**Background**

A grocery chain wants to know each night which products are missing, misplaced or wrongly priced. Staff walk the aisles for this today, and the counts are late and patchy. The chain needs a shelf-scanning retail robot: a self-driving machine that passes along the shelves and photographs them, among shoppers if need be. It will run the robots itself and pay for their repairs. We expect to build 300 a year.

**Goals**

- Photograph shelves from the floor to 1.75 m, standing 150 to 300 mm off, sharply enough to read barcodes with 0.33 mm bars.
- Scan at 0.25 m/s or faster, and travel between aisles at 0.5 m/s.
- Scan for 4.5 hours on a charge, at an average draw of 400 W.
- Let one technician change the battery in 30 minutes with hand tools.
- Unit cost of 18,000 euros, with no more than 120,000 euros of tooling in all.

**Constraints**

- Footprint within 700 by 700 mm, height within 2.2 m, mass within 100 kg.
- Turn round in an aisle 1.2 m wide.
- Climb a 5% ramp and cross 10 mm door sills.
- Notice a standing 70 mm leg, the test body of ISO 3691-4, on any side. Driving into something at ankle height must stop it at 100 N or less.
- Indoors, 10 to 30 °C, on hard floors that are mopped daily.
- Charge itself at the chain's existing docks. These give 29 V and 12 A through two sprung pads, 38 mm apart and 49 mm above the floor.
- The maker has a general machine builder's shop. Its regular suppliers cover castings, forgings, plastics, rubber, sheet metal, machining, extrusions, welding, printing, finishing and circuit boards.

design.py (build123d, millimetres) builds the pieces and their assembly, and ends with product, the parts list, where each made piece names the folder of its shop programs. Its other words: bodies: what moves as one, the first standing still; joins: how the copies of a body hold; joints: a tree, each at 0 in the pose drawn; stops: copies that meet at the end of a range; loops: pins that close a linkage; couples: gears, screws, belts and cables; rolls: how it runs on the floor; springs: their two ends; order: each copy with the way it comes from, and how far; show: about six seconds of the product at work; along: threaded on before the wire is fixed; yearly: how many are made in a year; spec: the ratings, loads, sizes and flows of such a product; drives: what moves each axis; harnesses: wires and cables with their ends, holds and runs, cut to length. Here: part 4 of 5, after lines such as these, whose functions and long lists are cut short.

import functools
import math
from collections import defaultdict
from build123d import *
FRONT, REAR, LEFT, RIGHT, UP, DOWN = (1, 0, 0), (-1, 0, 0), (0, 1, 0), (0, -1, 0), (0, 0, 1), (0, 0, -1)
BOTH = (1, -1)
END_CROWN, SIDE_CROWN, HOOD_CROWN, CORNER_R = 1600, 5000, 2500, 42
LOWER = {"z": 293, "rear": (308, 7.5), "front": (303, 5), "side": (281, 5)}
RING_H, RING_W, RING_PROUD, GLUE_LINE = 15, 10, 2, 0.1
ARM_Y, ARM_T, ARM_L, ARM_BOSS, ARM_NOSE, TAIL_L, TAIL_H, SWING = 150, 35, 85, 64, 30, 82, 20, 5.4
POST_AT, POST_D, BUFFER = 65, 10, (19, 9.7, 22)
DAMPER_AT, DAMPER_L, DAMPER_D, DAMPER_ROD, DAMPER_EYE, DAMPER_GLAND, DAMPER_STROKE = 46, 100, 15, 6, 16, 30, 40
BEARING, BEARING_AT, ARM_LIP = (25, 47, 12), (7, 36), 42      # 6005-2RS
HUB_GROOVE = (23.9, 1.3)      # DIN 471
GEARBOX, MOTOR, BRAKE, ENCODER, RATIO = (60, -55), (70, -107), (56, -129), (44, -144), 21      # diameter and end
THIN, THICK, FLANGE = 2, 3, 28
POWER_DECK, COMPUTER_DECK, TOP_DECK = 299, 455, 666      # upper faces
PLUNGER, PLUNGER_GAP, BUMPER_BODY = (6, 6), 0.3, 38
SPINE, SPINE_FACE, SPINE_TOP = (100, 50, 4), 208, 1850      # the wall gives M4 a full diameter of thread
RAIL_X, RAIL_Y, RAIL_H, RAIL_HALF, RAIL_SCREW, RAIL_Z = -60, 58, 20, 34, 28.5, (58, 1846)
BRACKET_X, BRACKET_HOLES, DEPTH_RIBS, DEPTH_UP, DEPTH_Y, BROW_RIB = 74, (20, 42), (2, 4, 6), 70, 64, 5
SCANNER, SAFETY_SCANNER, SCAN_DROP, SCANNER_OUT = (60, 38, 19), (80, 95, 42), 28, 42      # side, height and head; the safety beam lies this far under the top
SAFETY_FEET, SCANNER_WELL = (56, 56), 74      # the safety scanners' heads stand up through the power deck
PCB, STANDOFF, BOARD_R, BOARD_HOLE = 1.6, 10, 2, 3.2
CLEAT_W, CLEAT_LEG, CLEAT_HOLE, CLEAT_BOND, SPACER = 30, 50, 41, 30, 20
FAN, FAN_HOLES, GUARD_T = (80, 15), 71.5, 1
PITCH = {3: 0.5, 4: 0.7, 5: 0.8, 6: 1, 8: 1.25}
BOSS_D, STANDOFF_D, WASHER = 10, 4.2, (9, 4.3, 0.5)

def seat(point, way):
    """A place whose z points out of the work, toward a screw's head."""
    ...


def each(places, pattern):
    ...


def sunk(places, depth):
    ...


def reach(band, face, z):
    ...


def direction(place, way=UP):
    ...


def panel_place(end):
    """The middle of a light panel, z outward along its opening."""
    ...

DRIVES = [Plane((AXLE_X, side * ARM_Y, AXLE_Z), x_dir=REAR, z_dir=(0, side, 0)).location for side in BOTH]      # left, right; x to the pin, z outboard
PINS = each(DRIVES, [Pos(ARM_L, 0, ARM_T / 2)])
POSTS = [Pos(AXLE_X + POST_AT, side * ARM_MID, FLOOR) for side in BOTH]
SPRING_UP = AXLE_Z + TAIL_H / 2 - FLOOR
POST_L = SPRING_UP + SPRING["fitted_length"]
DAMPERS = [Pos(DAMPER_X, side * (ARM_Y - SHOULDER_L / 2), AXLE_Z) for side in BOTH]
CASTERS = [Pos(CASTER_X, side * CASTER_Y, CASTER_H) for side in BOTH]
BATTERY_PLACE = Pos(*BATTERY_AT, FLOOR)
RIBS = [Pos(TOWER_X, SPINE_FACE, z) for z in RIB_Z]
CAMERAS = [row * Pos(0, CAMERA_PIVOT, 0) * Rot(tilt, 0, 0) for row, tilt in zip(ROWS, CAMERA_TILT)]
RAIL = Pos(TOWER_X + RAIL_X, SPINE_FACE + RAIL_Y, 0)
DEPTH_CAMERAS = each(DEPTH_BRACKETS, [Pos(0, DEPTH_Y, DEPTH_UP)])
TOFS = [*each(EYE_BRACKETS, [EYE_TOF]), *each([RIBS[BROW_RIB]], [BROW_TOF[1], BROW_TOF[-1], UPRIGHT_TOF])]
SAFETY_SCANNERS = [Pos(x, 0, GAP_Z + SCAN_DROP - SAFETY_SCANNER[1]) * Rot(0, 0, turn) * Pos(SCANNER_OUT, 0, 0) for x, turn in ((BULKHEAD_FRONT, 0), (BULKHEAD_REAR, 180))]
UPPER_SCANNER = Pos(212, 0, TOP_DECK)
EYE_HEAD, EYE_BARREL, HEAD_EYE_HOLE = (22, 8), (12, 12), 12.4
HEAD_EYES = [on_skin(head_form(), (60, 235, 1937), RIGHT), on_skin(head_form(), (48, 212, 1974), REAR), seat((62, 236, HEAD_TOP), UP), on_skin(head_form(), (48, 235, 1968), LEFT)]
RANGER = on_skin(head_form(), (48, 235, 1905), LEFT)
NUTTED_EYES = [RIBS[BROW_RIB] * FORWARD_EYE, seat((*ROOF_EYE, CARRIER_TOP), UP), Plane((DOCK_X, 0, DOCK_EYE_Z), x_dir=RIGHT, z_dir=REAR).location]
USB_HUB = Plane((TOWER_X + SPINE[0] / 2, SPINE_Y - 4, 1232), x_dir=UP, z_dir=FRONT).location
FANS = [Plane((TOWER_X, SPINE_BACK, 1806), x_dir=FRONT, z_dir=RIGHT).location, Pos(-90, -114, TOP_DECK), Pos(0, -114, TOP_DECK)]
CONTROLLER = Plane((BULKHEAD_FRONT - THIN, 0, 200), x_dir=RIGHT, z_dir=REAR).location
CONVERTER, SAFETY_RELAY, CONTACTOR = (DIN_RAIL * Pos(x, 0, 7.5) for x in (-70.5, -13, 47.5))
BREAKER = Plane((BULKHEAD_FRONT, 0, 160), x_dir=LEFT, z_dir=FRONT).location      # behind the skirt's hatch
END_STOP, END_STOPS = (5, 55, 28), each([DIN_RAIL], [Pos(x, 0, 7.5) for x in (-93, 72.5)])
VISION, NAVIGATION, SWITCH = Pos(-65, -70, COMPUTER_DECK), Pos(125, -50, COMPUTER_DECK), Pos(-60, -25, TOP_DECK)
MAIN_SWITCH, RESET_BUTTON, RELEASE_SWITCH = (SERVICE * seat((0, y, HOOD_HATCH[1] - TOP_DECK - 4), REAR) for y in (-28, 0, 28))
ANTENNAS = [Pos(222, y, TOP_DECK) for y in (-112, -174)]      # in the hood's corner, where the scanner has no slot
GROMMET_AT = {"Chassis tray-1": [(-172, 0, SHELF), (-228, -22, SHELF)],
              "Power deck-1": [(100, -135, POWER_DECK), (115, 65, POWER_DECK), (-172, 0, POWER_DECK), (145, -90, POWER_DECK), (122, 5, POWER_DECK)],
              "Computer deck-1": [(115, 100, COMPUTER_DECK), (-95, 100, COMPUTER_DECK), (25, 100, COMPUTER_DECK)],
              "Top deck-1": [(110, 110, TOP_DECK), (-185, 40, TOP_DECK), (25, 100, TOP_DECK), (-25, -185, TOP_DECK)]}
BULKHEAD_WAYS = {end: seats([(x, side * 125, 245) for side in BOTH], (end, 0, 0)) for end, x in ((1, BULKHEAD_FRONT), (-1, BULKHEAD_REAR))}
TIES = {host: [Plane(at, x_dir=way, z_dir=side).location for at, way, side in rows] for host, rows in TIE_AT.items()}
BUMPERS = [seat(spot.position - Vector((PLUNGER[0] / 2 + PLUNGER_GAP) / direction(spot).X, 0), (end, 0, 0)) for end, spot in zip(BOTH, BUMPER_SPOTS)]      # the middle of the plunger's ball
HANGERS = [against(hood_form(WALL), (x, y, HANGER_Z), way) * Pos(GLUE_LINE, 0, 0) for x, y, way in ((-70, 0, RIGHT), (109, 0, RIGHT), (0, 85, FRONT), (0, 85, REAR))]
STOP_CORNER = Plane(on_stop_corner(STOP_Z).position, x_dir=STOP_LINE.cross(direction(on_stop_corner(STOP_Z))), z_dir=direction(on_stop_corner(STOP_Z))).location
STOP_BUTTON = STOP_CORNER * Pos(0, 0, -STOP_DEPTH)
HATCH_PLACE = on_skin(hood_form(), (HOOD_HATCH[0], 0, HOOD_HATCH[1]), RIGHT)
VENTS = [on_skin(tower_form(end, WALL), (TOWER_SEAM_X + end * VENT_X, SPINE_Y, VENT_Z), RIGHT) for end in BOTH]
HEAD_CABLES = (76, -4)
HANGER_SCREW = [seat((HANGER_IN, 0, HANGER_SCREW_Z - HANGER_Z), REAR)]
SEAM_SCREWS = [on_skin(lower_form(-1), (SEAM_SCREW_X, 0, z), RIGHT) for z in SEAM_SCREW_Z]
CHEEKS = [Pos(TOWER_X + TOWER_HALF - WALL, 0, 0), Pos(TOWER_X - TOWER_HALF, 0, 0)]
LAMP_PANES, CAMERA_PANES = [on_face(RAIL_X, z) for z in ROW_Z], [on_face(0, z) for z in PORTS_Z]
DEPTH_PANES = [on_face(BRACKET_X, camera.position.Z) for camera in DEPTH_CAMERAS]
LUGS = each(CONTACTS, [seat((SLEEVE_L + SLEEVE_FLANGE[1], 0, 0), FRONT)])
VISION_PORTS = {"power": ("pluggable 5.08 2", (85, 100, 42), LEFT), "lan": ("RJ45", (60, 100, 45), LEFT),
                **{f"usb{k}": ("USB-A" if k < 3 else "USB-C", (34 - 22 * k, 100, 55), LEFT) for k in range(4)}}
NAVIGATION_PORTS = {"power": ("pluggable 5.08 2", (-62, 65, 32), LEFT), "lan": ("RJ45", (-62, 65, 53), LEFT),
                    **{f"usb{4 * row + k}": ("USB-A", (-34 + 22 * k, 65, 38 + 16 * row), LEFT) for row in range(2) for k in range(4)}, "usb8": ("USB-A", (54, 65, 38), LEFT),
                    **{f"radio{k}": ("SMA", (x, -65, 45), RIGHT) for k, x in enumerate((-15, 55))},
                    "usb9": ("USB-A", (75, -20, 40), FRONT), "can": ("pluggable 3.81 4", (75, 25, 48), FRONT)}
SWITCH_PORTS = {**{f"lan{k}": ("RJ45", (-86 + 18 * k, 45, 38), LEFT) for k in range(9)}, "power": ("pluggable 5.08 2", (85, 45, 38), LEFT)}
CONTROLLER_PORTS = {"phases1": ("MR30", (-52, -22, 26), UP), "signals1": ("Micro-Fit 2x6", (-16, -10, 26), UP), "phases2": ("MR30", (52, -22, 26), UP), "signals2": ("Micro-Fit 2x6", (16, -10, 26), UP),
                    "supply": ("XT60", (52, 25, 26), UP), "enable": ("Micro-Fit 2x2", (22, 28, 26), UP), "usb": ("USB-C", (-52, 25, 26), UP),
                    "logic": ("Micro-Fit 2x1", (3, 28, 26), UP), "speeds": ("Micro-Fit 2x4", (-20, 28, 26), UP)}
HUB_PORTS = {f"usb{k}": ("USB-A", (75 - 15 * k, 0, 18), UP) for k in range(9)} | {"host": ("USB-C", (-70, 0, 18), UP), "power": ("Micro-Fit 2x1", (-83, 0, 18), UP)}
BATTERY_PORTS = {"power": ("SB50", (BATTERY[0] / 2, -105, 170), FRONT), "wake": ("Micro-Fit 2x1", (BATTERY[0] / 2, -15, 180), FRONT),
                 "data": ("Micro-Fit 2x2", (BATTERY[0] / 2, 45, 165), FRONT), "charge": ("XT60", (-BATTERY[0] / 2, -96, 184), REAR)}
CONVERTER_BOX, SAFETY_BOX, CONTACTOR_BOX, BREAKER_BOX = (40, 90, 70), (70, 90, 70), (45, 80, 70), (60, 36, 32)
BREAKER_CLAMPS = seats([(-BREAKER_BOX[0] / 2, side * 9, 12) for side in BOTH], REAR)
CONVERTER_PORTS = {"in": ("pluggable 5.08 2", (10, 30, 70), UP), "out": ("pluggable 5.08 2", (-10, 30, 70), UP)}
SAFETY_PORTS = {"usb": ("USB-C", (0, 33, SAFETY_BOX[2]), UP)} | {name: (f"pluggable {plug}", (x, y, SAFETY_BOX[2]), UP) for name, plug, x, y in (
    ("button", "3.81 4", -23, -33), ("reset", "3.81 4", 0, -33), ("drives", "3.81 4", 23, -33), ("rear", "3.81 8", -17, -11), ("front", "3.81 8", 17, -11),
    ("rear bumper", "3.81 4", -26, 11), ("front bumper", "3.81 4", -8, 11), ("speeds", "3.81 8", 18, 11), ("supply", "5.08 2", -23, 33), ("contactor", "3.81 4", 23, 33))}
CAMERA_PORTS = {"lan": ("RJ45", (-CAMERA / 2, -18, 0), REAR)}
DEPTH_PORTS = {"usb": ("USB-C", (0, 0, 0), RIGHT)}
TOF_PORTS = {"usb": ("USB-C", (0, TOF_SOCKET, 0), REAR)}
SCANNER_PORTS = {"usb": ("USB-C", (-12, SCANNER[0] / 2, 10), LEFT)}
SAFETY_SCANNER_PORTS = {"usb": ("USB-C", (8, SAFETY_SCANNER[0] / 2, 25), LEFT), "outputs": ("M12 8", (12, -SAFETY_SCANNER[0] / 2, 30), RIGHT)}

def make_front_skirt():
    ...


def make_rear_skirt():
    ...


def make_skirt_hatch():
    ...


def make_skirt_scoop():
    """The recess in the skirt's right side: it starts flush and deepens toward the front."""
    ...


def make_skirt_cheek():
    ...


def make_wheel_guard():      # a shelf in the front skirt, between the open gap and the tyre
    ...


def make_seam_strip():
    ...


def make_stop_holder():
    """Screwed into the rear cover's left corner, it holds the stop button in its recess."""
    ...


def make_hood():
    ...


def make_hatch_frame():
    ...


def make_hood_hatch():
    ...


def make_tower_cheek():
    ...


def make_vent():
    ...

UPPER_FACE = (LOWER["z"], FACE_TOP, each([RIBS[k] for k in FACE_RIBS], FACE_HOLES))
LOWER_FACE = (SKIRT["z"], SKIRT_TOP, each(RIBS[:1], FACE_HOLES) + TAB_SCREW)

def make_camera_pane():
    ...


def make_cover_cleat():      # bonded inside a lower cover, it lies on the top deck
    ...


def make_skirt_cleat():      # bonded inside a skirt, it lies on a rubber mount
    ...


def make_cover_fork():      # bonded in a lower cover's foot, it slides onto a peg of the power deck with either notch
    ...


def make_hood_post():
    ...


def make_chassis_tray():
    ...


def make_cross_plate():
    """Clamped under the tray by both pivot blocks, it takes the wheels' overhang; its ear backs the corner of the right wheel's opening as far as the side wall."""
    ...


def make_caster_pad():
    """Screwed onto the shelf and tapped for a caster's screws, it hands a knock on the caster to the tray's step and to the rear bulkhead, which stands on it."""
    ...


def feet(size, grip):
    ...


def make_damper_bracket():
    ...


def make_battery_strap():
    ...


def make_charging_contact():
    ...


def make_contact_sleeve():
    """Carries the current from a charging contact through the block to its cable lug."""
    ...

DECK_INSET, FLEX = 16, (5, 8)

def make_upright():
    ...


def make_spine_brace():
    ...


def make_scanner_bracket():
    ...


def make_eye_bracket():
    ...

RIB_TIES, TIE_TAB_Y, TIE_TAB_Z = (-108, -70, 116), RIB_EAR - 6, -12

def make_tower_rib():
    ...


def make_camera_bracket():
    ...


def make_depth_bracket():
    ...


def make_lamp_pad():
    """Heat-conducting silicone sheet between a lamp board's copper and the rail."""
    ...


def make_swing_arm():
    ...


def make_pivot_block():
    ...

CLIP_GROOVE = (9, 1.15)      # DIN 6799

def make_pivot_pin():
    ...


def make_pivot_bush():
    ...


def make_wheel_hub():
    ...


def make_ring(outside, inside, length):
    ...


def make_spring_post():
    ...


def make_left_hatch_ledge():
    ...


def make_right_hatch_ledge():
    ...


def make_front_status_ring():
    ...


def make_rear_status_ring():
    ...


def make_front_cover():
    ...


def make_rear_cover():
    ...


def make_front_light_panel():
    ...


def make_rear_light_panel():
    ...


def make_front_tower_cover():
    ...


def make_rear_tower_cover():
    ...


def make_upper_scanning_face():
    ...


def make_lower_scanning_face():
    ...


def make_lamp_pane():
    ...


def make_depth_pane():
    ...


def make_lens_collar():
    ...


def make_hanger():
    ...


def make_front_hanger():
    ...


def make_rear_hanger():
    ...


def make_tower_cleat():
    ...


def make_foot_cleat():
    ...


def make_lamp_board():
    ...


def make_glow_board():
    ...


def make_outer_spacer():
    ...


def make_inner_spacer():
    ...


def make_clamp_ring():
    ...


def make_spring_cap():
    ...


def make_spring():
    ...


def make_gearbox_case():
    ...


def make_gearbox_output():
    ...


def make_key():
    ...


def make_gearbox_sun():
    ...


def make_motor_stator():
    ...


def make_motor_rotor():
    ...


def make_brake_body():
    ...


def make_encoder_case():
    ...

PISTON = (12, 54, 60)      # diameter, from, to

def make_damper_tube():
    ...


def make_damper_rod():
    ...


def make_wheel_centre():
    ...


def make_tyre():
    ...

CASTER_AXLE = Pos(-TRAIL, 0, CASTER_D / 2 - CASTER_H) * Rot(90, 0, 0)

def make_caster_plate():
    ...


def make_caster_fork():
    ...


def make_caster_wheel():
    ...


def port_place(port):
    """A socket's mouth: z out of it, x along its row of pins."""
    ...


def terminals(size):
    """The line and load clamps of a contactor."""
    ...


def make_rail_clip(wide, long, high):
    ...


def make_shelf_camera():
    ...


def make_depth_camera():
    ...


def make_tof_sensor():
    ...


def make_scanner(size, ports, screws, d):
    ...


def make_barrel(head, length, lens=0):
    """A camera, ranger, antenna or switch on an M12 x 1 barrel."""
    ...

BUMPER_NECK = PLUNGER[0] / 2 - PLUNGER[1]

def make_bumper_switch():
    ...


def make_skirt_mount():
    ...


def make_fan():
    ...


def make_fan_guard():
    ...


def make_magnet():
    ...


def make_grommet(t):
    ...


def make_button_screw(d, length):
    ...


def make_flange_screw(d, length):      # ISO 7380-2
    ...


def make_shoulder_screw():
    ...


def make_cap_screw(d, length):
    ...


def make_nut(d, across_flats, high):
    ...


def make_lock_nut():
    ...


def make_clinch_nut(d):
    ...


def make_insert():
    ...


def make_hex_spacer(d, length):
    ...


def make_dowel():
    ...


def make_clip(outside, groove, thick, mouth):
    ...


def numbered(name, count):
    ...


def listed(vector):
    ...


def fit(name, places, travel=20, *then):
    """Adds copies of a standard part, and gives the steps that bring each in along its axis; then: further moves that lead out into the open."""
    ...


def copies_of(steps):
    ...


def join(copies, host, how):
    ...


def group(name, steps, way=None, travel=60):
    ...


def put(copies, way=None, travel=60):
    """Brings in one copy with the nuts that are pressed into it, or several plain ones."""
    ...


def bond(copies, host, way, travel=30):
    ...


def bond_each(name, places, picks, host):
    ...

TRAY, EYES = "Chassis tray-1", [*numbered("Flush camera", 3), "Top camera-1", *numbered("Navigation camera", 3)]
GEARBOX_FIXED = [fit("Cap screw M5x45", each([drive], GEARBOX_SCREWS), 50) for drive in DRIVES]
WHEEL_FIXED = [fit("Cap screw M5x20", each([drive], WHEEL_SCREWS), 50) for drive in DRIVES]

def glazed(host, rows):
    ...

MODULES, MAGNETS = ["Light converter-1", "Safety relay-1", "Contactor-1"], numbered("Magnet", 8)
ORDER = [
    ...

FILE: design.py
    *group("hood", [
        *put("Hood-1"), *bond("Front light panel-1", "Hood-1", direction(panel_place(1), DOWN)),
        *group("hatch frame", [*put("Hatch frame-1"), *bond(MAGNETS[4:], "Hatch frame-1", direction(HATCH_PLACE))], LEFT, 30),
        *bond_each("Hanger", HANGERS, range(2), "Hood-1"), *bond("Front hanger-1", "Hood-1", REAR), *bond("Rear hanger-1", "Hood-1", FRONT)],
        [[0, 0, 100], [0, -5, 0], [0, 0, 240], [0, -300, 0]]),
    *fit("Flange screw M4x10", each(HANGERS, HANGER_SCREW), 50),
    *group("hatch", [*put("Hood hatch-1"), *bond(MAGNETS[:4], "Hood hatch-1", direction(HATCH_PLACE, DOWN))], direction(HATCH_PLACE)),
    *group("lower scanning face", glazed("Lower scanning face-1", [1]), LEFT),
    *group("upper scanning face", [*glazed("Upper scanning face-1", range(2, 8)), *bond(numbered("Depth pane", 3), "Upper scanning face-1", RIGHT)], LEFT),
    *fit("Screw M4x10", LOWER_FACE[2] + UPPER_FACE[2]),
]
join(numbered("Dowel", 2), "Tower foot-1", "press")


# ================================================================ wiring
# Supply rails
#   BAT     25.6 V, 31 A   battery's output (35 A fuse; on only while the main switch is closed) -> 32 A breaker -> power board J1, all on AWG8
#   DRIVE   25.6 V, 15 A   power board J2 (20 A fuse) -> contactor -> the motor controller's power stage, which limits its draw to this
#   LOGIC   25.6 V, 1 A    power board J8 (3 A fuse) -> the motor controller's logic, encoders, Hall sensors and brake outputs; no stop cuts it
#   VISION, NAV, LAN, HUB  25.6 V, 6, 1.8, 1.6 and 0.5 A: power board J3, J5, J6, J10 -> the two computers, the PoE switch and the USB hub
#   SAFE    25.6 V, 0.8 A  power board J7 -> safety relay -> safety scanners and contactor coil
#   +24V    24 V, 4 A      power board J4 (LIGHTS) -> 120 W converter -> signal board J1, which also makes its own 5 V
#   UPPER, LOWER, AUX      24 V, 1.7, 1.3 and 0.9 A: +24V through fuses of 2.5, 2 and 1.5 A -> the two lamp chains; status lights and fans
#   CHARGE  29 V, 12 A     charging contacts -> charge board (15 A fuse, ideal diode) -> the battery's own charge port.
#                          The dock reaches BAT only through the battery's output switch and the breaker: with either off, the robot is dead on the dock too
#   XT60 and XT90 plugs have minus on pin 1 and plus on pin 2
# Drivers and inputs
#   motors, Hall sensors, encoders, brakes     motor controller, by "Left motor" and "Right motor"
#   both safety scanners      two channels each into the safety relay, which orders the controller's stop ramp at once; 0.5 s later it takes the
#                    torque off and the brakes close. The contactor stays in, and the robot goes on when the field is clear
#   stop button, both bumpers      two channels each; the same stop, and the contactor drops as well. It starts again only on the reset button,
#                    and only if the contactor's mirror contact has closed
#   wheel speeds     encoder and Hall pulses of both wheels, repeated by the controller and compared by the safety relay. It stops the robot above
#                    0.55 m/s, and picks each scanner's field on two complementary pairs: 0.4 m ahead up to 0.55 m/s; 0.2 m up to 0.3 m/s, for scanning;
#                    the corners' circle for a turn on the spot; none at the end that trails, so that it may back away, nor astern under 0.1 m/s,
#                    for docking, where the bumper guards alone. The navigation computer reads the cause of a stop by "Safety data"
#   release switch   behind the hood's hatch: the safety relay holds the torque off and has the controller lift the brakes, so that the robot can be pushed
#   battery's gauge  state of charge, current and temperature by CAN to the navigation computer
#   lamps, light panels, status ring, fans      low-side switches of the signal board, which also reads the dock's voltage
#   shelf cameras    PoE switch; depth cameras and the hub of the tower's sensors: vision computer; all other sensors: navigation computer
FREE_LENGTHS = {      # of each harness, from end or hold to the next in the order of its runs
    "Battery": [63, 315, 63, 380, 235], "Drive supply": [125, 295, 330, 105], "Dock": [225, 200], "Charge": [210], "Logic supply": [155, 325],
    "Computer supply": [165, 165, 165, 150, 165, 380], "Converter input": [180], "Converter output": [135, 175], "Dock sense": [520, 135], "Main switch": [210, 765],
    "Reset button": [400, 385, 100], "Stop button": [46], "Stop lead": [510, 175, 155], "Safety supply": [160], "Contactor control": [115], "Safety outputs": [140, 355],
    "Wheel speeds": [325, 175], "Front scanner": [405, 145], "Rear scanner": [465, 175], "Front bumper": [180, 220, 325, 205], "Rear bumper": [205, 400, 90],
    "Left motor": [185, 205, 195, 195], "Right motor": [185, 205, 195, 195],
    "Tower power": [300, 305, 251, 261, 291, 261, 160, 300, 39, 39], "Lamp link 1": [65], "Lamp link 2": [65], "Lamp link 4": [65], "Lamp link 5": [65],
    "Lamp link 6": [65], "Hood power": [470, 480, 160, 215], "Rear fan": [490, 115], "Rear light": [220], "Status ring": [115, 135],
    "Lower cameras": [140, 109, 233, 220, 250, 250], "Middle camera": [230], "Upper cameras": [261, 291, 261, 165, 165, 140, 135, 225, 230, 240, 250],
    "Top lead 1": [220], "Top lead 2": [245], "Top lead 3": [235], "Top lead 4": [235], "Top lead 5": [180],
    "Tower sensors": [105, 95, 95, 105, 110, 261, 300, 261, 251, 260, 190, 165, 315, 140, 140, 140, 95, 108, 123, 142, 156, 171, 189, 203, 218, 80, 220, 235, 255, 280, 75, 385],
    "Vision link": [295], "Navigation link": [285], "Signal link": [275], "Base data": [175, 300, 280, 285], "Rear scanner data": [530, 330],
    "Dock camera": [410, 395], "Safety data": [265, 130], "Battery data": [325, 145], "Rear depth sensor": [195, 260],
    "Front depth sensor": [220], "Upper scanner": [360], "Hood camera": [145, 395], "Antenna 1": [230], "Antenna 2": [195],
}
HARNESSES = []
USB_D, LAN_D = 3, 4


def lead(copy, place, by="lead", **more):
    return {"on": copy, "by": by, "at": listed(place.position), "out": listed(direction(place)), "row": listed(direction(place, FRONT)), **more}


def socket(copy, place, ports, name, turn=0):
    return lead(copy, place * port_place(ports[name]) * Rot(0, 0, turn), ports[name][0], keyed="label")


def sockets_of(copy, place, ports, turn=0):
    return {name: socket(copy, place, ports, name, turn) for name in ports}


def barrel_lead(copy, place, by="lead"):
    return lead(copy, place * Pos(0, 0, -EYE_BARREL[1]) * Rot(180, 0, 0), by, keyed="label")


def plug_pair(by, at, out, first, second):
    """Both halves of an inline pair; first, second: "harness.end" of each."""
    return [{"by": by, "at": list(at), "out": listed(Vector(out) * way), "row": FRONT, "mates": other, "keyed": "label"} for way, other in zip(BOTH, (second, first))]


def header(board, ref):
    return {"board": board, "ref": ref, "keyed": "label"}


def tie(host, k, d):
    """A cable tie through a pair of slots, round a bundle of this diameter."""
    return {"tie": host, "at": listed((TIES[host][k] * Pos(0, 0, d / 2 + 0.3)).position), "along": listed(direction(TIES[host][k], FRONT))}


def rib_ties(x, bundles):
    return {f"rib{k}": {"tie": f"Tower rib-{k + 1}", "at": listed((RIBS[k] * Pos(x, TIE_TAB_Y - d / 2 - 0.3, TIE_TAB_Z)).position), "along": UP} for k, d in bundles.items()}


def pair(plus, minus, a, b, size, amps, a_pins=(1, 2), b_pins=(1, 2)):
    return [[net, f"{a}.{i}", f"{b}.{j}", f"{size} {colour}", amps] for net, i, j, colour in zip((plus, minus), a_pins, b_pins, ("red", "black"))]


def usb(a, b, amps=0.5):
    return {"kind": "USB cable", "d": USB_D, "from": a, "to": b, "amps": amps}


def lan(a, b):
    return {"kind": "Cat6 slim patch cable", "d": LAN_D, "from": a, "to": b, "amps": 0.1}


def harness(name, ends, runs, wires=(), cables=(), holds=None, braided=(), dressed=(), after="@tower"):
    """runs: ends and holds by name, with the points between them that the fitter leads it through; braided, dressed: which runs are sleeved, or bent by hand."""
    lengths = iter(FREE_LENGTHS.get(name, ()))
    vias = [[item for stop in run[:-1] for item in ([stop, next(lengths, 0)] if isinstance(stop, str) else [list(stop)])] + [run[-1]] for run in runs]
    runs = [{"via": via, "dressed": k in dressed} | ({"cover": "braid"} if k in braided else {}) for k, via in enumerate(vias)]
    HARNESSES.append({"name": name, "after": after, "ends": ends, "holds": holds or {}, "runs": runs, "wires": list(wires), "cables": list(cables)})


def patch(name, a, b, points, cable=usb, holds=None, after="@tower"):
    harness(name, {"a": a, "b": b}, [["a", *points, "b"]], cables=[cable("a", "b")], holds=holds, after=after)


def twin(name, a, b, points, plus, minus, size, amps, holds=None, after="@tower", **pins):
    harness(name, {"a": a, "b": b}, [["a", *points, "b"]], pair(plus, minus, "a", "b", size, amps, **pins), holds=holds, after=after)


def multicore(name, a, b, points, kind, d, nets, amps, holds, after="@tower"):
    """A cable that is wired pin to pin, in the colours of DIN 47100."""
    cores = [[net, str(n), str(n), colour, amps] for n, (net, colour) in enumerate(zip(nets, ("white", "brown", "green", "yellow", "grey", "pink", "blue", "red")), 1)]
    harness(name, {"a": a, "b": b}, [["a", *points, "b"]], cables=[{"kind": kind, "d": d, "from": "a", "to": "b", "cores": cores}], holds=holds, after=after)


def through(deck, k, way=1, dx=0, dy=0):
    """Two points that lead up (1) or down (-1) through a grommet."""
    x, y, z = GROMMET_AT[deck][k]
    return [(x + dx, y + dy, z - way * 14), (x + dx, y + dy, z + way * 14)]


def inward(end, side, dy=0, dz=0):
    """Two points that lead in through the left (1) or right (-1) grommet of a bulkhead."""
    x, y, z = BULKHEAD_WAYS[end][side < 0].position
    return [(x + end * run, y + dy, z + dz) for run in (12, -14)]


LOW, MID, TOP, POWER, SIGNAL, CHARGE = "Power deck-1", "Computer deck-1", "Top deck-1", "Power board-1", "Signal board-1", "Charge board-1"
AT_VISION, AT_NAVIGATION = sockets_of("Vision computer-1", VISION, VISION_PORTS), sockets_of("Navigation computer-1", NAVIGATION, NAVIGATION_PORTS)
AT_SWITCH, AT_HUB = sockets_of("Ethernet switch-1", SWITCH, SWITCH_PORTS), sockets_of("USB hub-1", USB_HUB, HUB_PORTS, 90)
AT_CONTROLLER, AT_BATTERY = sockets_of("Motor controller-1", CONTROLLER, CONTROLLER_PORTS), sockets_of("Battery-1", BATTERY_PLACE, BATTERY_PORTS)
AT_CONVERTER, AT_SAFETY = sockets_of("Light converter-1", CONVERTER, CONVERTER_PORTS), sockets_of("Safety relay-1", SAFETY_RELAY, SAFETY_PORTS)
AT_BREAKER = [lead("Breaker-1", BREAKER * place, "ferrule") for place in BREAKER_CLAMPS]
AT_CONTACTOR = [lead("Contactor-1", CONTACTOR * place, "ferrule") for place in terminals(CONTACTOR_BOX)]
AT_CAMERA = [socket(f"Shelf camera-{n}", place, CAMERA_PORTS, "lan") for n, place in enumerate(CAMERAS, 1)]
AT_DEPTH = [socket(f"Depth camera-{n}", place, DEPTH_PORTS, "usb") for n, place in enumerate(DEPTH_CAMERAS, 1)]
AT_TOF = [socket(f"ToF sensor-{n}", place, TOF_PORTS, "usb") for n, place in enumerate(TOFS, 1)]
AT_SCANNER = [sockets_of(f"Safety scanner-{n}", place, SAFETY_SCANNER_PORTS) for n, place in enumerate(SAFETY_SCANNERS, 1)]
AT_EYE = [barrel_lead(copy, place, "M5 4") for copy, place in zip(EYES[4:], NUTTED_EYES)]
HEAVY_RED, HEAVY_BLACK = "AWG12 silicone red", "AWG12 silicone black"

# ---------------------------------------------------------------- power
harness("Battery", {"battery": AT_BATTERY["power"], "load": AT_BREAKER[0], "line": AT_BREAKER[1], "board": header(POWER, "J1")},
        [["line", "lower", (215, -145, 170), (232, -145, 220), *inward(1, -1, -5, -4), "battery"],
         ["load", "upper", (215, -125, 185), (230, -122, 220), *inward(1, -1, 4, -4), (125, -128, 250), *through(LOW, 0, 1, 5, 4), (85, -110, 340), "board"],
         ["battery", *through(LOW, 0, 1, 5, -4), (80, -115, 345), "board"]],
        [["CELLS", "battery.1", "line.1", "AWG8 silicone red", 31], ["BAT", "load.1", "board.2", "AWG8 silicone red", 31], ["GND", "battery.2", "board.1", "AWG8 silicone black", 31]],
        holds={"upper": tie("Front bulkhead-1", 0, 6.2), "lower": tie("Front bulkhead-1", 1, 6.2)}, after="@battery drawer")
harness("Drive supply", {"board": header(POWER, "J2"), "line": AT_CONTACTOR[0], "load": AT_CONTACTOR[1], "controller": AT_CONTROLLER["supply"]},
        [["controller", (115, -40, 245), "tie"], ["tie", (96, -110, 272), *through(LOW, 0, 1, -5, -4), (90, -158, 340), (65, -195, 355), (20, -208, 342), "load"],
         ["tie", *through(LOW, 0, 1, -4, 4), (70, -85, 385), (10, -45, 388), "board"], ["board", (-5, -42, 368), (0, -56, 345), "line"]],
        [["DRIVE", "board.2", "line.1", HEAVY_RED, 15], ["MOTORS", "load.1", "controller.2", HEAVY_RED, 15], ["GND", "board.1", "controller.1", HEAVY_BLACK, 15]],
        holds={"tie": tie(LOW, 0, 9)})
AT_LUG = [lead(f"Contact sleeve-{n}", Pos(lug.position), "ring M4", row=FRONT) for n, lug in enumerate(LUGS, 1)]
harness("Dock", {"plus": AT_LUG[0], "minus": AT_LUG[1], "board": header(CHARGE, "J1")},
        [[end, start, *through(TRAY, 1, 1, 0, dy), (-262, dy - 45, 135), "board"] for end, start, dy in (("plus", (-250, 12, 62), 4), ("minus", (-262, -22, 72), -4))],
        [["CHARGE", "plus.1", "board.2", "AWG14 silicone red", 12], ["GND", "minus.1", "board.1", "AWG14 silicone black", 12]], after="@rear bulkhead")
twin("Charge", header(CHARGE, "J2"), AT_BATTERY["charge"], [(-262, -112, 195), *inward(-1, -1, -3, -3)], "PACK", "GND", "AWG14 silicone", 12,
     after="@battery drawer", a_pins=(2, 1), b_pins=(2, 1))
twin("Logic supply", header(POWER, "J8"), AT_CONTROLLER["logic"], [(-35, -20, 420), "tie", (100, -8, 400), *through(LOW, 4, -1, 0, -7)], "LOGIC", "GND", "AWG20", 1, {"tie": tie(MID, 13, 3.6)})
harness("Computer supply", {"J3": header(POWER, "J3"), "J5": header(POWER, "J5"), "J6": header(POWER, "J6"),
                            "vision": AT_VISION["power"], "navigation": AT_NAVIGATION["power"], "switch": AT_SWITCH["power"]},
        [["J3", "tie"], ["J5", "tie"], ["J6", "tie"], ["tie", *through(MID, 2, 1, -4, -6), "vision"], ["tie", *through(MID, 2, 1, 4, -6), "navigation"],
         ["tie", *through(MID, 2), *through(TOP, 2, 1, 4, -5), "switch"]],
        pair("VISION", "GND", "J3", "vision", "AWG16", 6) + pair("NAV", "GND", "J5", "navigation", "AWG20", 1.8) + pair("LAN", "GND", "J6", "switch", "AWG20", 1.6),
        holds={"tie": tie(MID, 0, 6.5)})
twin("Converter input", header(POWER, "J4"), AT_CONVERTER["in"], [(-50, -42, 400), (-92, -72, 415)], "LIGHTS", "GND", "AWG18", 4.5)
twin("Converter output", AT_CONVERTER["out"], header(SIGNAL, "J1"), ["tie"], "+24V", "GND", "AWG18", 4, {"tie": tie(MID, 1, 4)})
harness("Dock sense", {"a": header(CHARGE, "J3"), "b": header(SIGNAL, "J9")},
        [["a", (-245, 20, 150), (-235, 120, 205), *inward(-1, 1, 3, -6), (-160, 70, 250), *through(LOW, 2, 1, 2, 8), (-150, 8, 328), "tie", (-70, 35, 350), "b"]],
        [["DOCK", "a.1", "b.1", "AWG24 red", 0.01]], holds={"tie": tie(LOW, 4, 1.5)})
twin("Main switch", barrel_lead("Main switch-1", MAIN_SWITCH), AT_BATTERY["wake"],
     [(70, -130, 740), "tie", (105, 85, 690), *through(TOP, 0, -1, -5, -4), *through(MID, 0, -1, 0, 7), *through(LOW, 1, -1, -7), (100, 30, 255), (85, -45, 236)],
     "WAKE", "WAKE RETURN", "AWG24", 0.01, {"tie": tie(TOP, 0, 3)}, "@battery drawer")
harness("Reset button", {"reset": barrel_lead("Reset button-1", RESET_BUTTON), "release": barrel_lead("Release switch-1", RELEASE_SWITCH), "relay": AT_SAFETY["reset"]},
        [["reset", (5, -150, 755), *through(TOP, 3, -1, 3), "tie"], ["release", (-15, -158, 765), *through(TOP, 3, -1, -3), "tie"], ["tie", (-40, -178, 405), (-55, -162, 415), "relay"]],
        pair("RESET", "RESET RETURN", "reset", "relay", "AWG24", 0.01) + pair("PUSH", "PUSH RETURN", "release", "relay", "AWG24", 0.01, b_pins=(3, 4)), holds={"tie": tie(MID, 14, 4)})
# The button is wired on the bench and plugged in with the rear cover standing clear: the loop reaches 400 behind the cover's place
STOP_PAIR = plug_pair("Micro-Fit 2x2", (-216, 196, 425), UP, "Stop button.plug", "Stop lead.plug")
STOP_WIRES = {end: [[f"STOP{n}", f"plug.{n}", f"{end}.{n}", f"0.5 mm2 {colour}", 0.05] for n, colour in enumerate(("brown", "white", "blue", "black"), 1)] for end in ("button", "relay")}
harness("Stop button", {"button": lead("Stop contacts-1", STOP_BUTTON * Pos(0, -15, -28) * Rot(90, 0, 0), "ferrule", pitch=4.5), "plug": STOP_PAIR[0]},
        [["button", "plug"]], STOP_WIRES["button"], after="Stop contacts-1")
harness("Stop lead", {"plug": STOP_PAIR[1], "relay": AT_SAFETY["button"]},
        [["plug", (-230, 165, 350), (-228, 50, 335), (-222, -40, 360), (-218, 5, 400), (-220, 80, 425), "loop", (-140, 35, 440), "tie", (-115, -140, 425), "relay"]],
        STOP_WIRES["relay"], holds={"tie": tie(MID, 2, 6), "loop": tie(MID, 7, 6)}, braided=[0])
twin("Safety supply", header(POWER, "J7"), AT_SAFETY["supply"], [(-32, -45, 390), (-70, -75, 405)], "SAFE", "GND", "AWG20", 0.8)
harness("Contactor control", {"relay": AT_SAFETY["contactor"], "coil": lead("Contactor-1", CONTACTOR * Pos(0, 32, CONTACTOR_BOX[2] - 20), "ferrule", pitch=9)},
        [["relay", (-25, -92, 420), (-3, -93, 405), "coil"]],
        pair("COIL", "GND", "relay", "coil", "AWG20", 0.13) + pair("MIRROR", "MIRROR RETURN", "relay", "coil", "AWG20", 0.01, (3, 4), (3, 4)))
harness("Safety outputs", {"relay": AT_SAFETY["drives"], "enable": AT_CONTROLLER["enable"]},
        [["relay", (-20, -152, 432), "tie", (130, -110, 400), *through(LOW, 3, -1, -4, 3), (132, -65, 255), (132, -25, 235), "enable"]],
        [[net, f"relay.{n}", f"enable.{n}", f"AWG22 {colour}", 0.02] for n, (net, colour) in enumerate((("RAMP", "white"), ("STO1", "brown"), ("STO2", "blue"), ("RELEASE", "grey")), 1)],
        holds={"tie": tie(MID, 3, 5)}, braided=[0])
multicore("Wheel speeds", AT_CONTROLLER["speeds"], AT_SAFETY["speeds"], [*through(LOW, 4, 1, 0, 5), (135, -30, 390), (130, -68, 435), "tie", (0, -108, 440)],
          "8x0.14 screened cable", 5.4, [f"{side} {signal}" for side in ("LEFT", "RIGHT") for signal in ("A", "B", "HALL", "COMMON")], 0.01, {"tie": tie(MID, 9, 5.4)})
for name, ends, points, k in (("front", AT_SCANNER[0], [(248, -112, 248), *inward(1, -1, 0, 6), (155, -105, 258), *through(LOW, 3, 1, 4, -3), (130, -105, 415), "tie", (-10, -133, 440)], 4),
                              ("rear", AT_SCANNER[1], [(-253, 112, 246), *inward(-1, 1, -2, 2), (-170, 70, 250), *through(LOW, 2, 1, -6, 3), (-182, -25, 420), "tie", (-165, -128, 440), (-115, -136, 440)], 5)):
    multicore(f"{name.title()} scanner", ends["outputs"], AT_SAFETY[name], points, "8x0.14 cable", 5.2,
              ["SAFE", "GND", *[f"{name.upper()} {signal}" for signal in ("OSSD1", "OSSD2", "FIELD A1", "FIELD A2", "FIELD B1", "FIELD B2")]], 0.25, {"tie": tie(MID, k, 5.2)})
for n, (name, points, ties) in enumerate((
        ("front", [(222, 15, 72), (212, 90, 95), "low", (226, 125, 215), *inward(1, 1, -4, -4), (172, 100, 250), "high", (175, 12, 254), (140, 6, 260), *through(LOW, 4, 1, 6, 1), (125, -20, 420), "tie", (-20, -85, 440)],
         {"low": ("Front bulkhead-1", 2), "high": ("Front bulkhead-1", 3), "tie": (MID, 10)}),
        ("rear", [(-215, 30, 72), *through(TRAY, 0, 1, -3, 5), "low", *through(LOW, 2, 1, 1, -7), (-160, -20, 420), (-165, -90, 440), "tie"], {"low": ("Rear bulkhead-1", 0), "tie": (MID, 8)})), 1):
    multicore(f"{name.title()} bumper", lead(f"Bumper switch-{n}", BUMPERS[n - 1] * Pos(0, 0, BUMPER_NECK - BUMPER_BODY) * Rot(180, 0, 0)), AT_SAFETY[f"{name} bumper"] | {"fitted_in_place": True},
              points, "4x0.14 cable", 3.9, [f"{name.upper()} BUMPER{pin}" for pin in range(1, 5)], 0.02, {hold: tie(*at, 3.9) for hold, at in ties.items()})

# ---------------------------------------------------------------- motors
for n, (name, side) in enumerate((("Left motor", 1), ("Right motor", -1)), 1):
    outlets = {"phases": ("Motor stator", MOTOR, 20), "halls": ("Motor stator", MOTOR, 7), "brake": ("Brake", BRAKE, 11), "encoder": ("Encoder", ENCODER, 8)}
    ends = {end: lead(f"{piece}-{n}", DRIVES[n - 1] * seat((size[0] / 2, 0, size[1] + z), FRONT)) for end, (piece, size, z) in outlets.items()}
    harness(name, ends | {"power": AT_CONTROLLER[f"phases{n}"], "signals": AT_CONTROLLER[f"signals{n}"]},
            [["phases", (62, side * 60, 140), "power"], *[[end, (x, side * y, 145), "signals"] for end, x, y in (("halls", 58, 42), ("brake", 64, 28), ("encoder", 66, 14))]],
            [[phase, f"phases.{k}", f"power.{k}", f"AWG16 silicone {colour}", 10] for k, (phase, colour) in enumerate(zip("UVW", ("yellow", "green", "blue")), 1)]
            + pair("BRAKE", "BRAKE RETURN", "brake", "signals", "AWG22 silicone", 0.4, b_pins=(6, 12)),
            [{"kind": f"{len(nets)}x0.14 screened robot cable", "d": 3.8, "from": end, "to": "signals",
              "cores": [[net, str(k + 1), str(first + k), colour, 0.05] for k, (net, colour) in enumerate(zip(nets, ("red", "black", "white", "green", "yellow")))]}
             for end, first, nets in (("halls", 1, ("+5V", "0V", "HU", "HV", "HW")), ("encoder", 7, ("+5V", "0V", "A", "B", "Z")))], after="@front bulkhead")

# ---------------------------------------------------------------- lights and fans
harness("Tower power", {"lamps": header(SIGNAL, "J2"), "fans": header(SIGNAL, "J6"), "upper": header("Lamp board-4", "J1"), "lower": header("Lamp board-3", "J2"),
                        "fan": lead("Fan-1", FANS[0] * seat((-FAN[0] / 2, -26, FAN[1] / 2), REAR))},
        [["lamps", *through(MID, 1, 1, -4, 4), "rib2"], ["fans", *through(MID, 1, 1, 4, 4), "rib2"], ["rib2", "rib3", "rib4", "rib5", "rib6", (-95, 160, 1765), "fan"],
         ["rib2", (-125, 215, 740), (-134, 262, 805), (-126, 286, 815), "rail"], ["rail", "upper"], ["rail", "lower"]],
        pair("UPPER>+24V", "LAMPS>RETURN", "lamps", "upper", "AWG24", 1.7, (1, 3), (2, 1)) + pair("LOWER>+24V", "LAMPS>RETURN", "lamps", "lower", "AWG24", 1.3, (2, 4))
        + pair("AUX", "FANS", "fans", "fan", "AWG24", 0.09),
        holds=rib_ties(RIB_TIES[1], {2: 4.5, 3: 3, 4: 3, 5: 3, 6: 3}) | {"rail": {"by": "tape", "on": "Light rail-1", "at": listed((RAIL * Pos(-17, RAIL_H + 2, 815)).position), "along": FRONT}},
        braided=(0, 3))
for n in (1, 2, 4, 5, 6):
    twin(f"Lamp link {n}", header(f"Lamp board-{n}", "J2"), header(f"Lamp board-{n + 1}", "J1"), [], "+24V", "RETURN", "AWG24", 1.3, b_pins=(2, 1))
harness("Hood power", {"light": header(SIGNAL, "J3"), "fans": header(SIGNAL, "J8"), "glow": header("Glow board-1", "J1"), "fan": lead("Fan-3", FANS[2] * seat((FAN[0] / 2, 26, FAN[1] / 2), FRONT))},
        [*[[end, *through(MID, 2, 1, dx, 8), *through(TOP, 2, 1, dx, 7), (45, 95, 690), "tie"] for end, dx in (("light", 2), ("fans", -2))],
         ["tie", (70, -60, 672), "fan"], ["tie", (85, 0, 690), (150, 0, 745), "glow"]],
        pair("AUX>+24V", "FRONT>RETURN", "light", "glow", "AWG24", 0.1) + pair("AUX", "FANS", "fans", "fan", "AWG24", 0.09), holds={"tie": tie(TOP, 1, 4)})
twin("Rear fan", header(SIGNAL, "J7"), lead("Fan-2", FANS[1] * seat((-FAN[0] / 2, 26, FAN[1] / 2), REAR)),
     [*through(MID, 1, 1, 0, -6), *through(TOP, 1), (-185, 20, 688), "tie", (-170, -85, 672)], "AUX", "FANS", "AWG24", 0.09, {"tie": tie(TOP, 2, 3)})
twin("Rear light", header(SIGNAL, "J4"), header("Glow board-2", "J1"), [(-135, 45, 365), (-205, 5, 410)], "AUX>+24V", "REAR>RETURN", "AWG24", 0.1)
RING_LEAD_Y = 85
RING_LEAD_X = DECK_INSET + FLEX[0] - reach(LOWER, "rear", POWER_DECK) + RING_LEAD_Y ** 2 / (2 * END_CROWN)
twin("Status ring", header(SIGNAL, "J5"), lead("Ring light-1", seat((RING_LEAD_X, RING_LEAD_Y, POWER_DECK + FLEX[1] / 2), FRONT)),
     [(-115, 48, 345), "tie"], "AUX", "RING", "AWG24", 0.38, {"tie": tie(LOW, 3, 3)})

# ---------------------------------------------------------------- data
CAMERA_ENDS = [{f"camera{k}": AT_CAMERA[k], f"lan{k}": AT_SWITCH[f"lan{k}"]} for k in range(len(CAMERAS))]
harness("Lower cameras", CAMERA_ENDS[0] | CAMERA_ENDS[1], [["camera0", "rib0", "rib1", "rib2"], ["camera1", "rib2"], *[["rib2", (-138 + 5 * k, 176, 660), (-138 + 8 * k, 150, 700), f"lan{k}"] for k in range(2)]],
        cables=[lan(*ends) for ends in CAMERA_ENDS[:2]], holds=rib_ties(RIB_TIES[0], {0: 4, 1: 4, 2: 8}))
patch("Middle camera", *CAMERA_ENDS[2].values(), [(-114, 200, 695)], lan)
harness("Upper cameras", {name: end for ends in CAMERA_ENDS[3:] for name, end in ends.items()},
        [["rib6", "rib5", "rib4", "rib3"], *[[f"camera{k}", f"rib{k}"] for k in range(3, 7)], *[["rib3", f"lan{k}"] for k in range(3, 7)]],
        cables=[lan(*ends) for ends in CAMERA_ENDS[3:]], holds=rib_ties(RIB_TIES[0], {3: 10, 4: 9, 5: 8, 6: 4}), braided=[0])
# The top module's leads hang through the roof and are coupled under the top rib, from the open scanning side
HEAD_WAYS = [(56, 246, 1916), (70, 216, 1950), (58, 232, 1915), (38, 222, 1945), (46, 228, 1900)]
HEAD_FAN, HEAD_PAIRS_Z, HEAD_ENDS = (60, -60, 0, 200, 130), 1755, {}
for k, (copy, place) in enumerate(zip([*EYES[:4], "Laser ranger-1"], [*HEAD_EYES, RANGER])):
    roof, aside = (RIBS[-1] * Pos(HEAD_CABLES)).position, Vector(FRONT).rotate(Axis.Z, HEAD_FAN[k])
    plug, HEAD_ENDS[f"head{k}"] = plug_pair("M5 4", listed(roof + aside * 16 + Vector(10, 0, HEAD_PAIRS_Z - SPINE_TOP)), UP, f"Top lead {k + 1}.b", f"Tower sensors.head{k}")
    patch(f"Top lead {k + 1}", barrel_lead(copy, place), plug, [HEAD_WAYS[k], *[listed(roof + aside * 5 + Vector(0, 1.5, z)) for z in (30, -10)]], after=copy)
ON_HUB = HEAD_ENDS | {"forward": AT_EYE[0], "upright": AT_TOF[4], "front": AT_TOF[2], "rear": AT_TOF[3]}
harness("Tower sensors", ON_HUB | AT_HUB | {"supply": header(POWER, "J10")} | {f"depth{k}": end for k, end in enumerate(AT_DEPTH)} | {f"vision{k}": AT_VISION[f"usb{k}"] for k in range(4)},
        [*[[end, "rib6"] for end in HEAD_ENDS], ["rib6", "rib5", (88, 205, 1250), "rib4", "rib3", "rib2"],
         ["forward", (26, 235, 1570), "rib5"], ["upright", (36, 240, 1495), "rib5"], ["front", (34, 222, 1470), (60, 185, 1455), "rib5"],
         ["rear", (-30, 222, 1510), (50, 205, 1490), "rib5"], *[[f"depth{k}", f"rib{rib}"] for k, rib in enumerate(DEPTH_RIBS)],
         *[["rib5", (84 + 4 * (k // 3), 169 + 4 * (k % 3), 1335 - 15 * k), f"usb{k}"] for k in range(len(ON_HUB))], ["host", "rib4"],
         *[["rib2", (60, 145, 535), (-10 - 15 * k, 105, 515), f"vision{k}"] for k in range(4)],
         ["power", "rib4"], ["rib2", (105, 130, 520), *through(MID, 0, -1, -6, 2), (70, 30, 400), "supply"]],
        pair("HUB", "GND", "supply", "power", "AWG22", 0.5),
        cables=[*[usb(end, f"usb{k}") for k, end in enumerate(ON_HUB)], *[usb(f"depth{k}", f"vision{k}") for k in range(3)], usb("host", "vision3", 0.1)],
        holds=rib_ties(RIB_TIES[2], {2: 8, 3: 7, 4: 7, 5: 11.5, 6: 9}), braided=[5], dressed=range(13, 22))
patch("Vision link", AT_VISION["lan"], AT_SWITCH["lan7"], [(10, 95, 545), *through(TOP, 2, 1, -6, 2)], lan)
patch("Navigation link", AT_NAVIGATION["lan"], AT_SWITCH["lan8"], [(45, 90, 555), *through(TOP, 2, 1, -3, -4)], lan)
patch("Signal link", header(SIGNAL, "J10"), AT_NAVIGATION["usb1"], [*through(MID, 2, 1, 7, 2), (80, 85, 493)])
harness("Base data", {"controller": AT_CONTROLLER["usb"], "scanner": AT_SCANNER[0]["usb"], "usb2": AT_NAVIGATION["usb2"], "usb3": AT_NAVIGATION["usb3"]},
        [["controller", *through(LOW, 1), (115, 85, 320), "tie"], ["scanner", (240, 105, 243), *inward(1, 1), (135, 85, 252), *through(LOW, 1, 1, 5), (118, 85, 320), "tie"],
         *[["tie", (115, 150, 330), *through(MID, 0, 1, dx, -3), end] for end, dx in (("usb2", 0), ("usb3", 5))]],
        cables=[usb("controller", "usb2"), usb("scanner", "usb3")], holds={"tie": tie(LOW, 1, 6)})

patch("Rear scanner data", AT_SCANNER[1]["usb"], AT_NAVIGATION["usb8"],
      [(-250, -105, 243), *inward(-1, -1, 5, 4), (-172, -70, 252), *through(LOW, 2, 1, -6, -5), (-150, 12, 405), "tie", (85, 55, 420), *through(MID, 0, 1, 6, 4), (165, 85, 493)],
      holds={"tie": tie(MID, 6, USB_D)})
patch("Dock camera", AT_EYE[2], AT_NAVIGATION["usb0"],
      [(-195, 2, 76), *through(TRAY, 0, 1, 4, -2), *through(LOW, 2, 1, 6), (-150, 0, 328), "tie", (-70, 20, 370), (5, 85, 415), *through(MID, 2, 1, -6, 4), (60, 95, 495)],
      holds={"tie": tie(LOW, 2, USB_D)})
patch("Safety data", AT_SAFETY["usb"], AT_NAVIGATION["usb9"], [(-30, -70, 428), (80, -62, 428), "tie", (235, -70, 452)], holds={"tie": tie(MID, 11, USB_D)})
multicore("Battery data", AT_BATTERY["data"], AT_NAVIGATION["can"], [(85, 2, 228), *through(LOW, 4, 1, -6), (118, -5, 410), "tie", (235, -25, 452)],
          "2x2x0.14 screened twisted-pair cable", 4.4, ["CAN H", "CAN L", "CAN 0V"], 0.05, {"tie": tie(MID, 12, 4.4)}, "@battery drawer")
patch("Rear depth sensor", AT_TOF[1], AT_NAVIGATION["usb4"], ["tie", (85, 85, 570)], holds={"tie": tie(TOP, 3, USB_D)})
patch("Front depth sensor", AT_TOF[0], AT_NAVIGATION["usb7"], [(185, 30, 625), (160, 75, 550)])
patch("Upper scanner", socket("Laser scanner-1", UPPER_SCANNER, SCANNER_PORTS, "usb"), AT_NAVIGATION["usb6"], [(180, 105, 690), (130, 112, 700), *through(TOP, 0, -1, 5), (130, 90, 540)])
patch("Hood camera", AT_EYE[1], AT_NAVIGATION["usb5"], ["tie", *through(TOP, 0, -1, -2, 4), (112, 90, 540)], holds={"tie": tie("Hood carrier-1", 0, USB_D)})
for k, points in enumerate(([(205, -135, 600), (120, -158, 530)], [(226, -175, 610), (218, -155, 570), (185, -155, 520)])):
    patch(f"Antenna {k + 1}", barrel_lead(f"Antenna-{k + 1}", ANTENNAS[k]), AT_NAVIGATION[f"radio{k}"], points, lambda a, b: {"kind": "coax", "d": 1.8, "from": a, "to": b})


# ================================================================ bill of materials and mechanism
SHEET_ALLOY, BAR_ALLOY, PROFILE_ALLOY, STEEL, STAINLESS = "aluminium 5052-H32", "aluminium 6061-T6", "aluminium 6063-T6", "mild steel S235", "stainless steel 303"
GEARMOTOR_NAME = "brushless motor 24 V 200 W 3000 rpm with square-flange planetary gearbox 21:1, spring-applied brake 0.3 N m with latching hand release, and 1000-line encoder"
WHEEL_NAME = "drive wheel 200 x 50, polyurethane tread on an aluminium centre"
DAMPER_NAME = "double-acting hydraulic damper 15 x 100 between eyes, stroke 40, 0.4 N s/mm"
CASTER_NAME = "twin-wheel swivel castor 75 mm, 80 kg"
STOP_NAME = "latching emergency stop button 22 mm, 2 NC contacts 24 V 3 A"
BARREL_THREAD = [{"male": True, "d": EYE_BARREL[0], "pitch": 1, "from": [0, 0, 0], "to": [0, 0, -EYE_BARREL[1]]}]
SIDES = {1: "left", 2: "right"}


def bought(name, finish, grams, **more):
    return {"bought": name, "finish": finish, "grams": grams, **more}


def tapped(mouths, d, depth):
    return [{"male": False, "d": d, "pitch": PITCH[d], "from": listed(a.position), "to": listed(b.position)} for a, b in zip(mouths, sunk(mouths, depth))]


def threaded(d, length, start=0):
    return [{"male": True, "d": d, "pitch": PITCH[d], "from": [0, 0, -start], "to": [0, 0, -start - length]}]


def spacer_threads(d, length):
    return [*threaded(d, 7), *tapped([Pos(0, 0, length)], d, 10)]


DAMPER_TRAVEL = round((ARM_L + DAMPER_AT) * math.sin(math.radians(SWING)), 2)
BODIES, JOINTS, STOPS, LOOPS, COUPLES, SPRINGS, MOTORS = {"frame": [TRAY]}, [], [], [], [], [], []
for n, side in SIDES.items():
    pair, axle, caster = (2 * n - 1, 2 * n), DRIVES[n - 1], CASTERS[n - 1]
    BODIES |= {
        f"{side} arm": [f"{name}-{n}" for name in ("Swing arm", "Outer spacer", "Clamp ring", "Gearbox case", "Motor stator", "Brake", "Encoder", "Shoulder screw")]
        + [f"{name}-{k}" for name in ("Pivot bush", "Bearing outer ring") for k in pair] + copies_of(GEARBOX_FIXED[n - 1]),
        f"{side} wheel": [f"{name}-{n}" for name in ("Wheel hub", "Inner spacer", "Circlip", "Gearbox output", "Key", "Wheel centre", "Tyre")]
        + [f"Bearing inner ring-{k}" for k in pair] + copies_of(WHEEL_FIXED[n - 1]),
        f"{side} rotor": [f"Motor rotor-{n}", f"Gearbox sun-{n}"],
        f"{side} damper": [f"Damper tube-{n}"],
        f"{side} damper rod": [f"Damper rod-{n}"],
        f"{side} caster": [f"Caster fork-{n}"],
        f"{side} caster wheel": [f"Caster wheel-{n}"]}
    JOINTS += [
        {"name": f"{side} arm", "type": "hinge", "on": "frame", "moves": f"{side} arm", "at": listed(PINS[n - 1].position), "axis": LEFT, "range": [-SWING, SWING]},      # 8 mm each way at the wheel
        {"name": f"{side} wheel", "type": "hinge", "on": f"{side} arm", "moves": f"{side} wheel", "at": listed(axle.position), "axis": LEFT},
        {"name": f"{side} rotor", "type": "hinge", "on": f"{side} arm", "moves": f"{side} rotor", "at": listed((axle * Pos(0, 0, GEARBOX[1])).position), "axis": LEFT},
        {"name": f"{side} damper", "type": "hinge", "on": "frame", "moves": f"{side} damper", "at": listed((DAMPERS[n - 1] * Pos(0, 0, DAMPER_L)).position), "axis": LEFT},
        {"name": f"{side} damper rod", "type": "slide", "on": f"{side} damper", "moves": f"{side} damper rod", "at": listed((DAMPERS[n - 1] * Pos(0, 0, PISTON[1])).position), "axis": UP,
         "range": [-DAMPER_TRAVEL, DAMPER_TRAVEL]},
        {"name": f"{side} caster", "type": "hinge", "on": "frame", "moves": f"{side} caster", "at": listed(caster.position), "axis": UP},
        {"name": f"{side} caster wheel", "type": "hinge", "on": f"{side} caster", "moves": f"{side} caster wheel", "at": listed((caster * CASTER_AXLE).position), "axis": LEFT}]
    STOPS += [{"joint": f"{side} arm", "at": angle, "between": [f"Swing arm-{n}", f"Buffer-{3 * n - k}"]} for angle, k in ((-SWING, 1), (SWING, 2))]
    LOOPS += [{"between": [f"{side} damper rod", f"{side} arm"], "at": listed(DAMPERS[n - 1].position), "axis": LEFT}]
    COUPLES += [{"follows": f"{side} rotor", "drive": f"{side} wheel", "ratio": RATIO, "between": [f"Gearbox sun-{n}", f"Gearbox output-{n}"], "unit": True}]
    SPRINGS += [{"copy": f"Spring-{n}", "from": ["frame", listed((POSTS[n - 1] * Pos(0, 0, POST_L)).position)], "to": [f"{side} arm", listed((POSTS[n - 1] * Pos(0, 0, SPRING_UP)).position)]}]
    # 0.64 N m x 21 x 0.9 at the wheel, twice that at the controller's 20 A; 3000 rpm / 21
    MOTORS += [{"joint": f"{side} wheel", "by": [f"Motor stator-{n}", f"Motor rotor-{n}"], "rated": 12, "peak": 24, "speed": 850, "brake": True}]
# The lid over the main switch sticks on four pairs of magnets
BODIES["hood hatch"] = ["Hood hatch-1", *MAGNETS[:4]]
JOINTS += [{"name": "hood hatch", "type": "slide", "on": "frame", "moves": "hood hatch", "at": listed(HATCH_PLACE.position), "axis": listed(direction(HATCH_PLACE)), "range": [0, 30], "loose": True}]

if __name__ == "__main__":
    caster_pad = make_caster_pad()
    skirt_cheek = make_skirt_cheek()
    tower_cheek = make_tower_cheek()
    vent = make_vent()
    lamp_pane = make_lamp_pane()
    depth_pane = make_depth_pane()
    camera_pane = make_camera_pane()
    lens_collar = make_lens_collar()
    skirt_cleat = make_skirt_cleat()
    cover_cleat = make_cover_cleat()
    tower_cleat = make_tower_cleat()
    foot_cleat = make_foot_cleat()
    cover_fork = make_cover_fork()
    wheel_guard = make_wheel_guard()
    hanger = make_hanger()
    front_hanger = make_front_hanger()
    rear_hanger = make_rear_hanger()
    hood_post = make_hood_post()
    battery_strap = make_battery_strap()
    charging_contact = make_charging_contact()
    contact_sleeve = make_contact_sleeve()
    scanner_bracket = make_scanner_bracket()
    damper_bracket = make_damper_bracket()
    upright = make_upright()
    spine_brace = make_spine_brace()
    eye_bracket = make_eye_bracket()
    tower_rib = make_tower_rib()
    camera_bracket = make_camera_bracket()
    depth_bracket = make_depth_bracket()
    lamp_board = make_lamp_board()
    lamp_pad = make_lamp_pad()
    glow_board = make_glow_board()
    swing_arm = make_swing_arm()
    pivot_block = make_pivot_block()
    pivot_pin = make_pivot_pin()
    pivot_bush = make_pivot_bush()
    wheel_hub = make_wheel_hub()
    outer_spacer = make_outer_spacer()
    inner_spacer = make_inner_spacer()
    clamp_ring = make_clamp_ring()
    spring_post = make_spring_post()
    spring_cap = make_spring_cap()
    spring = make_spring()
    damper_tube = make_damper_tube()
    damper_rod = make_damper_rod()
    gearbox_case = make_gearbox_case()
    gearbox_output = make_gearbox_output()
    gearbox_sun = make_gearbox_sun()
    motor_stator = make_motor_stator()
    motor_rotor = make_motor_rotor()
    brake = make_brake_body()
    encoder = make_encoder_case()
    key = make_key()
    bearing_outer_ring = make_ring(BEARING[1], 32.6, BEARING[2])
    bearing_inner_ring = make_ring(32, BEARING[0], BEARING[2])
    circlip = make_clip(28.8, HUB_GROOVE[0], 1.2, 4)
    e_clip = make_clip(18.5, CLIP_GROOVE[0], 1.1, 7.6)
    buffer = make_ring(*BUFFER)
    wheel_centre = make_wheel_centre()
    tyre = make_tyre()
    caster_plate = make_caster_plate()
    caster_fork = make_caster_fork()
    caster_wheel = make_caster_wheel()
    end_stop = make_rail_clip(*END_STOP)
    shelf_camera = make_shelf_camera()
    depth_camera = make_depth_camera()
    tof_sensor = make_tof_sensor()
    safety_scanner = make_scanner(SAFETY_SCANNER, SAFETY_SCANNER_PORTS, feet(SAFETY_FEET, 0), 4)
    bumper = make_bumper_switch()
    skirt_mount = make_skirt_mount()
    flush_camera = make_barrel(EYE_HEAD[0], 2.5, 12)
    navigation_camera = make_barrel(*EYE_HEAD, 12)
    antenna = make_barrel(18, 80)
    fan = make_fan()
    magnet = make_magnet()
    fan_guard = make_fan_guard()
    dowel = make_dowel()
    grommet = make_grommet(THICK)
    bulkhead_grommet = make_grommet(THIN)
    barrel_nut = make_nut(12, 18, 6)
    lock_nut_m6 = make_lock_nut()
    spring_washer = make_ring(*WASHER)
    insert = make_insert()
    standoff = make_ring(STANDOFF_D, 3, STANDOFF)
    cover_spacer = make_hex_spacer(4, SPACER)
    clinch_nut_m4 = make_clinch_nut(4)
    clinch_nut_m5 = make_clinch_nut(5)
    cap_screw_m5x20 = make_cap_screw(5, 20)
    cap_screw_m5x45 = make_cap_screw(5, 45)
    cap_screw_m6x16 = make_cap_screw(6, 16)
    cap_screw_m8x16 = make_cap_screw(8, 16)
    cap_screw_m8x20 = make_cap_screw(8, 20)
    screw_m3x6 = make_button_screw(3, 6)
    screw_m3x8 = make_button_screw(3, 8)
    screw_m4x8 = make_button_screw(4, 8)
    screw_m4x10 = make_button_screw(4, 10)
    screw_m4x16 = make_button_screw(4, 16)
    screw_m4x22 = make_button_screw(4, 22)
    screw_m5x10 = make_button_screw(5, 10)
    screw_m6x12 = make_button_screw(6, 12)
    screw_m6x16 = make_button_screw(6, 16)
    screw_m6x25 = make_button_screw(6, 25)
    flange_screw_m4x10 = make_flange_screw(4, 10)
    flange_screw_m5x8 = make_flange_screw(5, 8)
    flange_screw_m5x10 = make_flange_screw(5, 10)
    shoulder_screw = make_shoulder_screw()
    assembly = Compound(children=[
        Location() * make_chassis_tray(),  # Chassis tray-1
        Location() * make_cross_plate(),  # Cross plate-1
        *[place * caster_pad for place in CASTERS],  # Caster pad
        Location() * make_front_skirt(),  # Front skirt-1
        Location() * make_rear_skirt(),  # Rear skirt-1
        Location() * make_skirt_hatch(),  # Skirt hatch-1
        Location() * make_left_hatch_ledge(),  # Left hatch ledge-1
        Location() * make_right_hatch_ledge(),  # Right hatch ledge-1
        Location() * make_skirt_scoop(),  # Skirt scoop-1
        *[place * skirt_cheek for place in CHEEKS],  # Skirt cheek
        Pos(0, 0, -GLUE_LINE) * make_front_status_ring(),  # Front status ring-1
        Pos(0, 0, -GLUE_LINE) * make_rear_status_ring(),  # Rear status ring-1
        Location() * make_front_cover(),  # Front cover-1
        Location() * make_rear_cover(),  # Rear cover-1
        SEAM_SCREWS[1] * make_seam_strip(),  # Seam strip-1
        STOP_CORNER * make_stop_holder(),  # Stop holder-1
        Location() * make_hood(),  # Hood-1
        Location() * make_hatch_frame(),  # Hatch frame-1
        Location() * make_hood_hatch(),  # Hood hatch-1
        panel_place(1) * make_front_light_panel(),  # Front light panel-1
        panel_place(-1) * make_rear_light_panel(),  # Rear light panel-1
        Location() * make_front_tower_cover(),  # Front tower cover-1
        Location() * make_rear_tower_cover(),  # Rear tower cover-1
        *[place * tower_cheek for place in CHEEKS],  # Tower cheek
        *[place * vent for place in VENTS],  # Vent
        Location() * make_upper_scanning_face(),  # Upper scanning face-1
        Location() * make_lower_scanning_face(),  # Lower scanning face-1
        *[place * lamp_pane for place in LAMP_PANES],  # Lamp pane
        *[place * depth_pane for place in DEPTH_PANES],  # Depth pane
        *[place * camera_pane for place in CAMERA_PANES],  # Camera pane
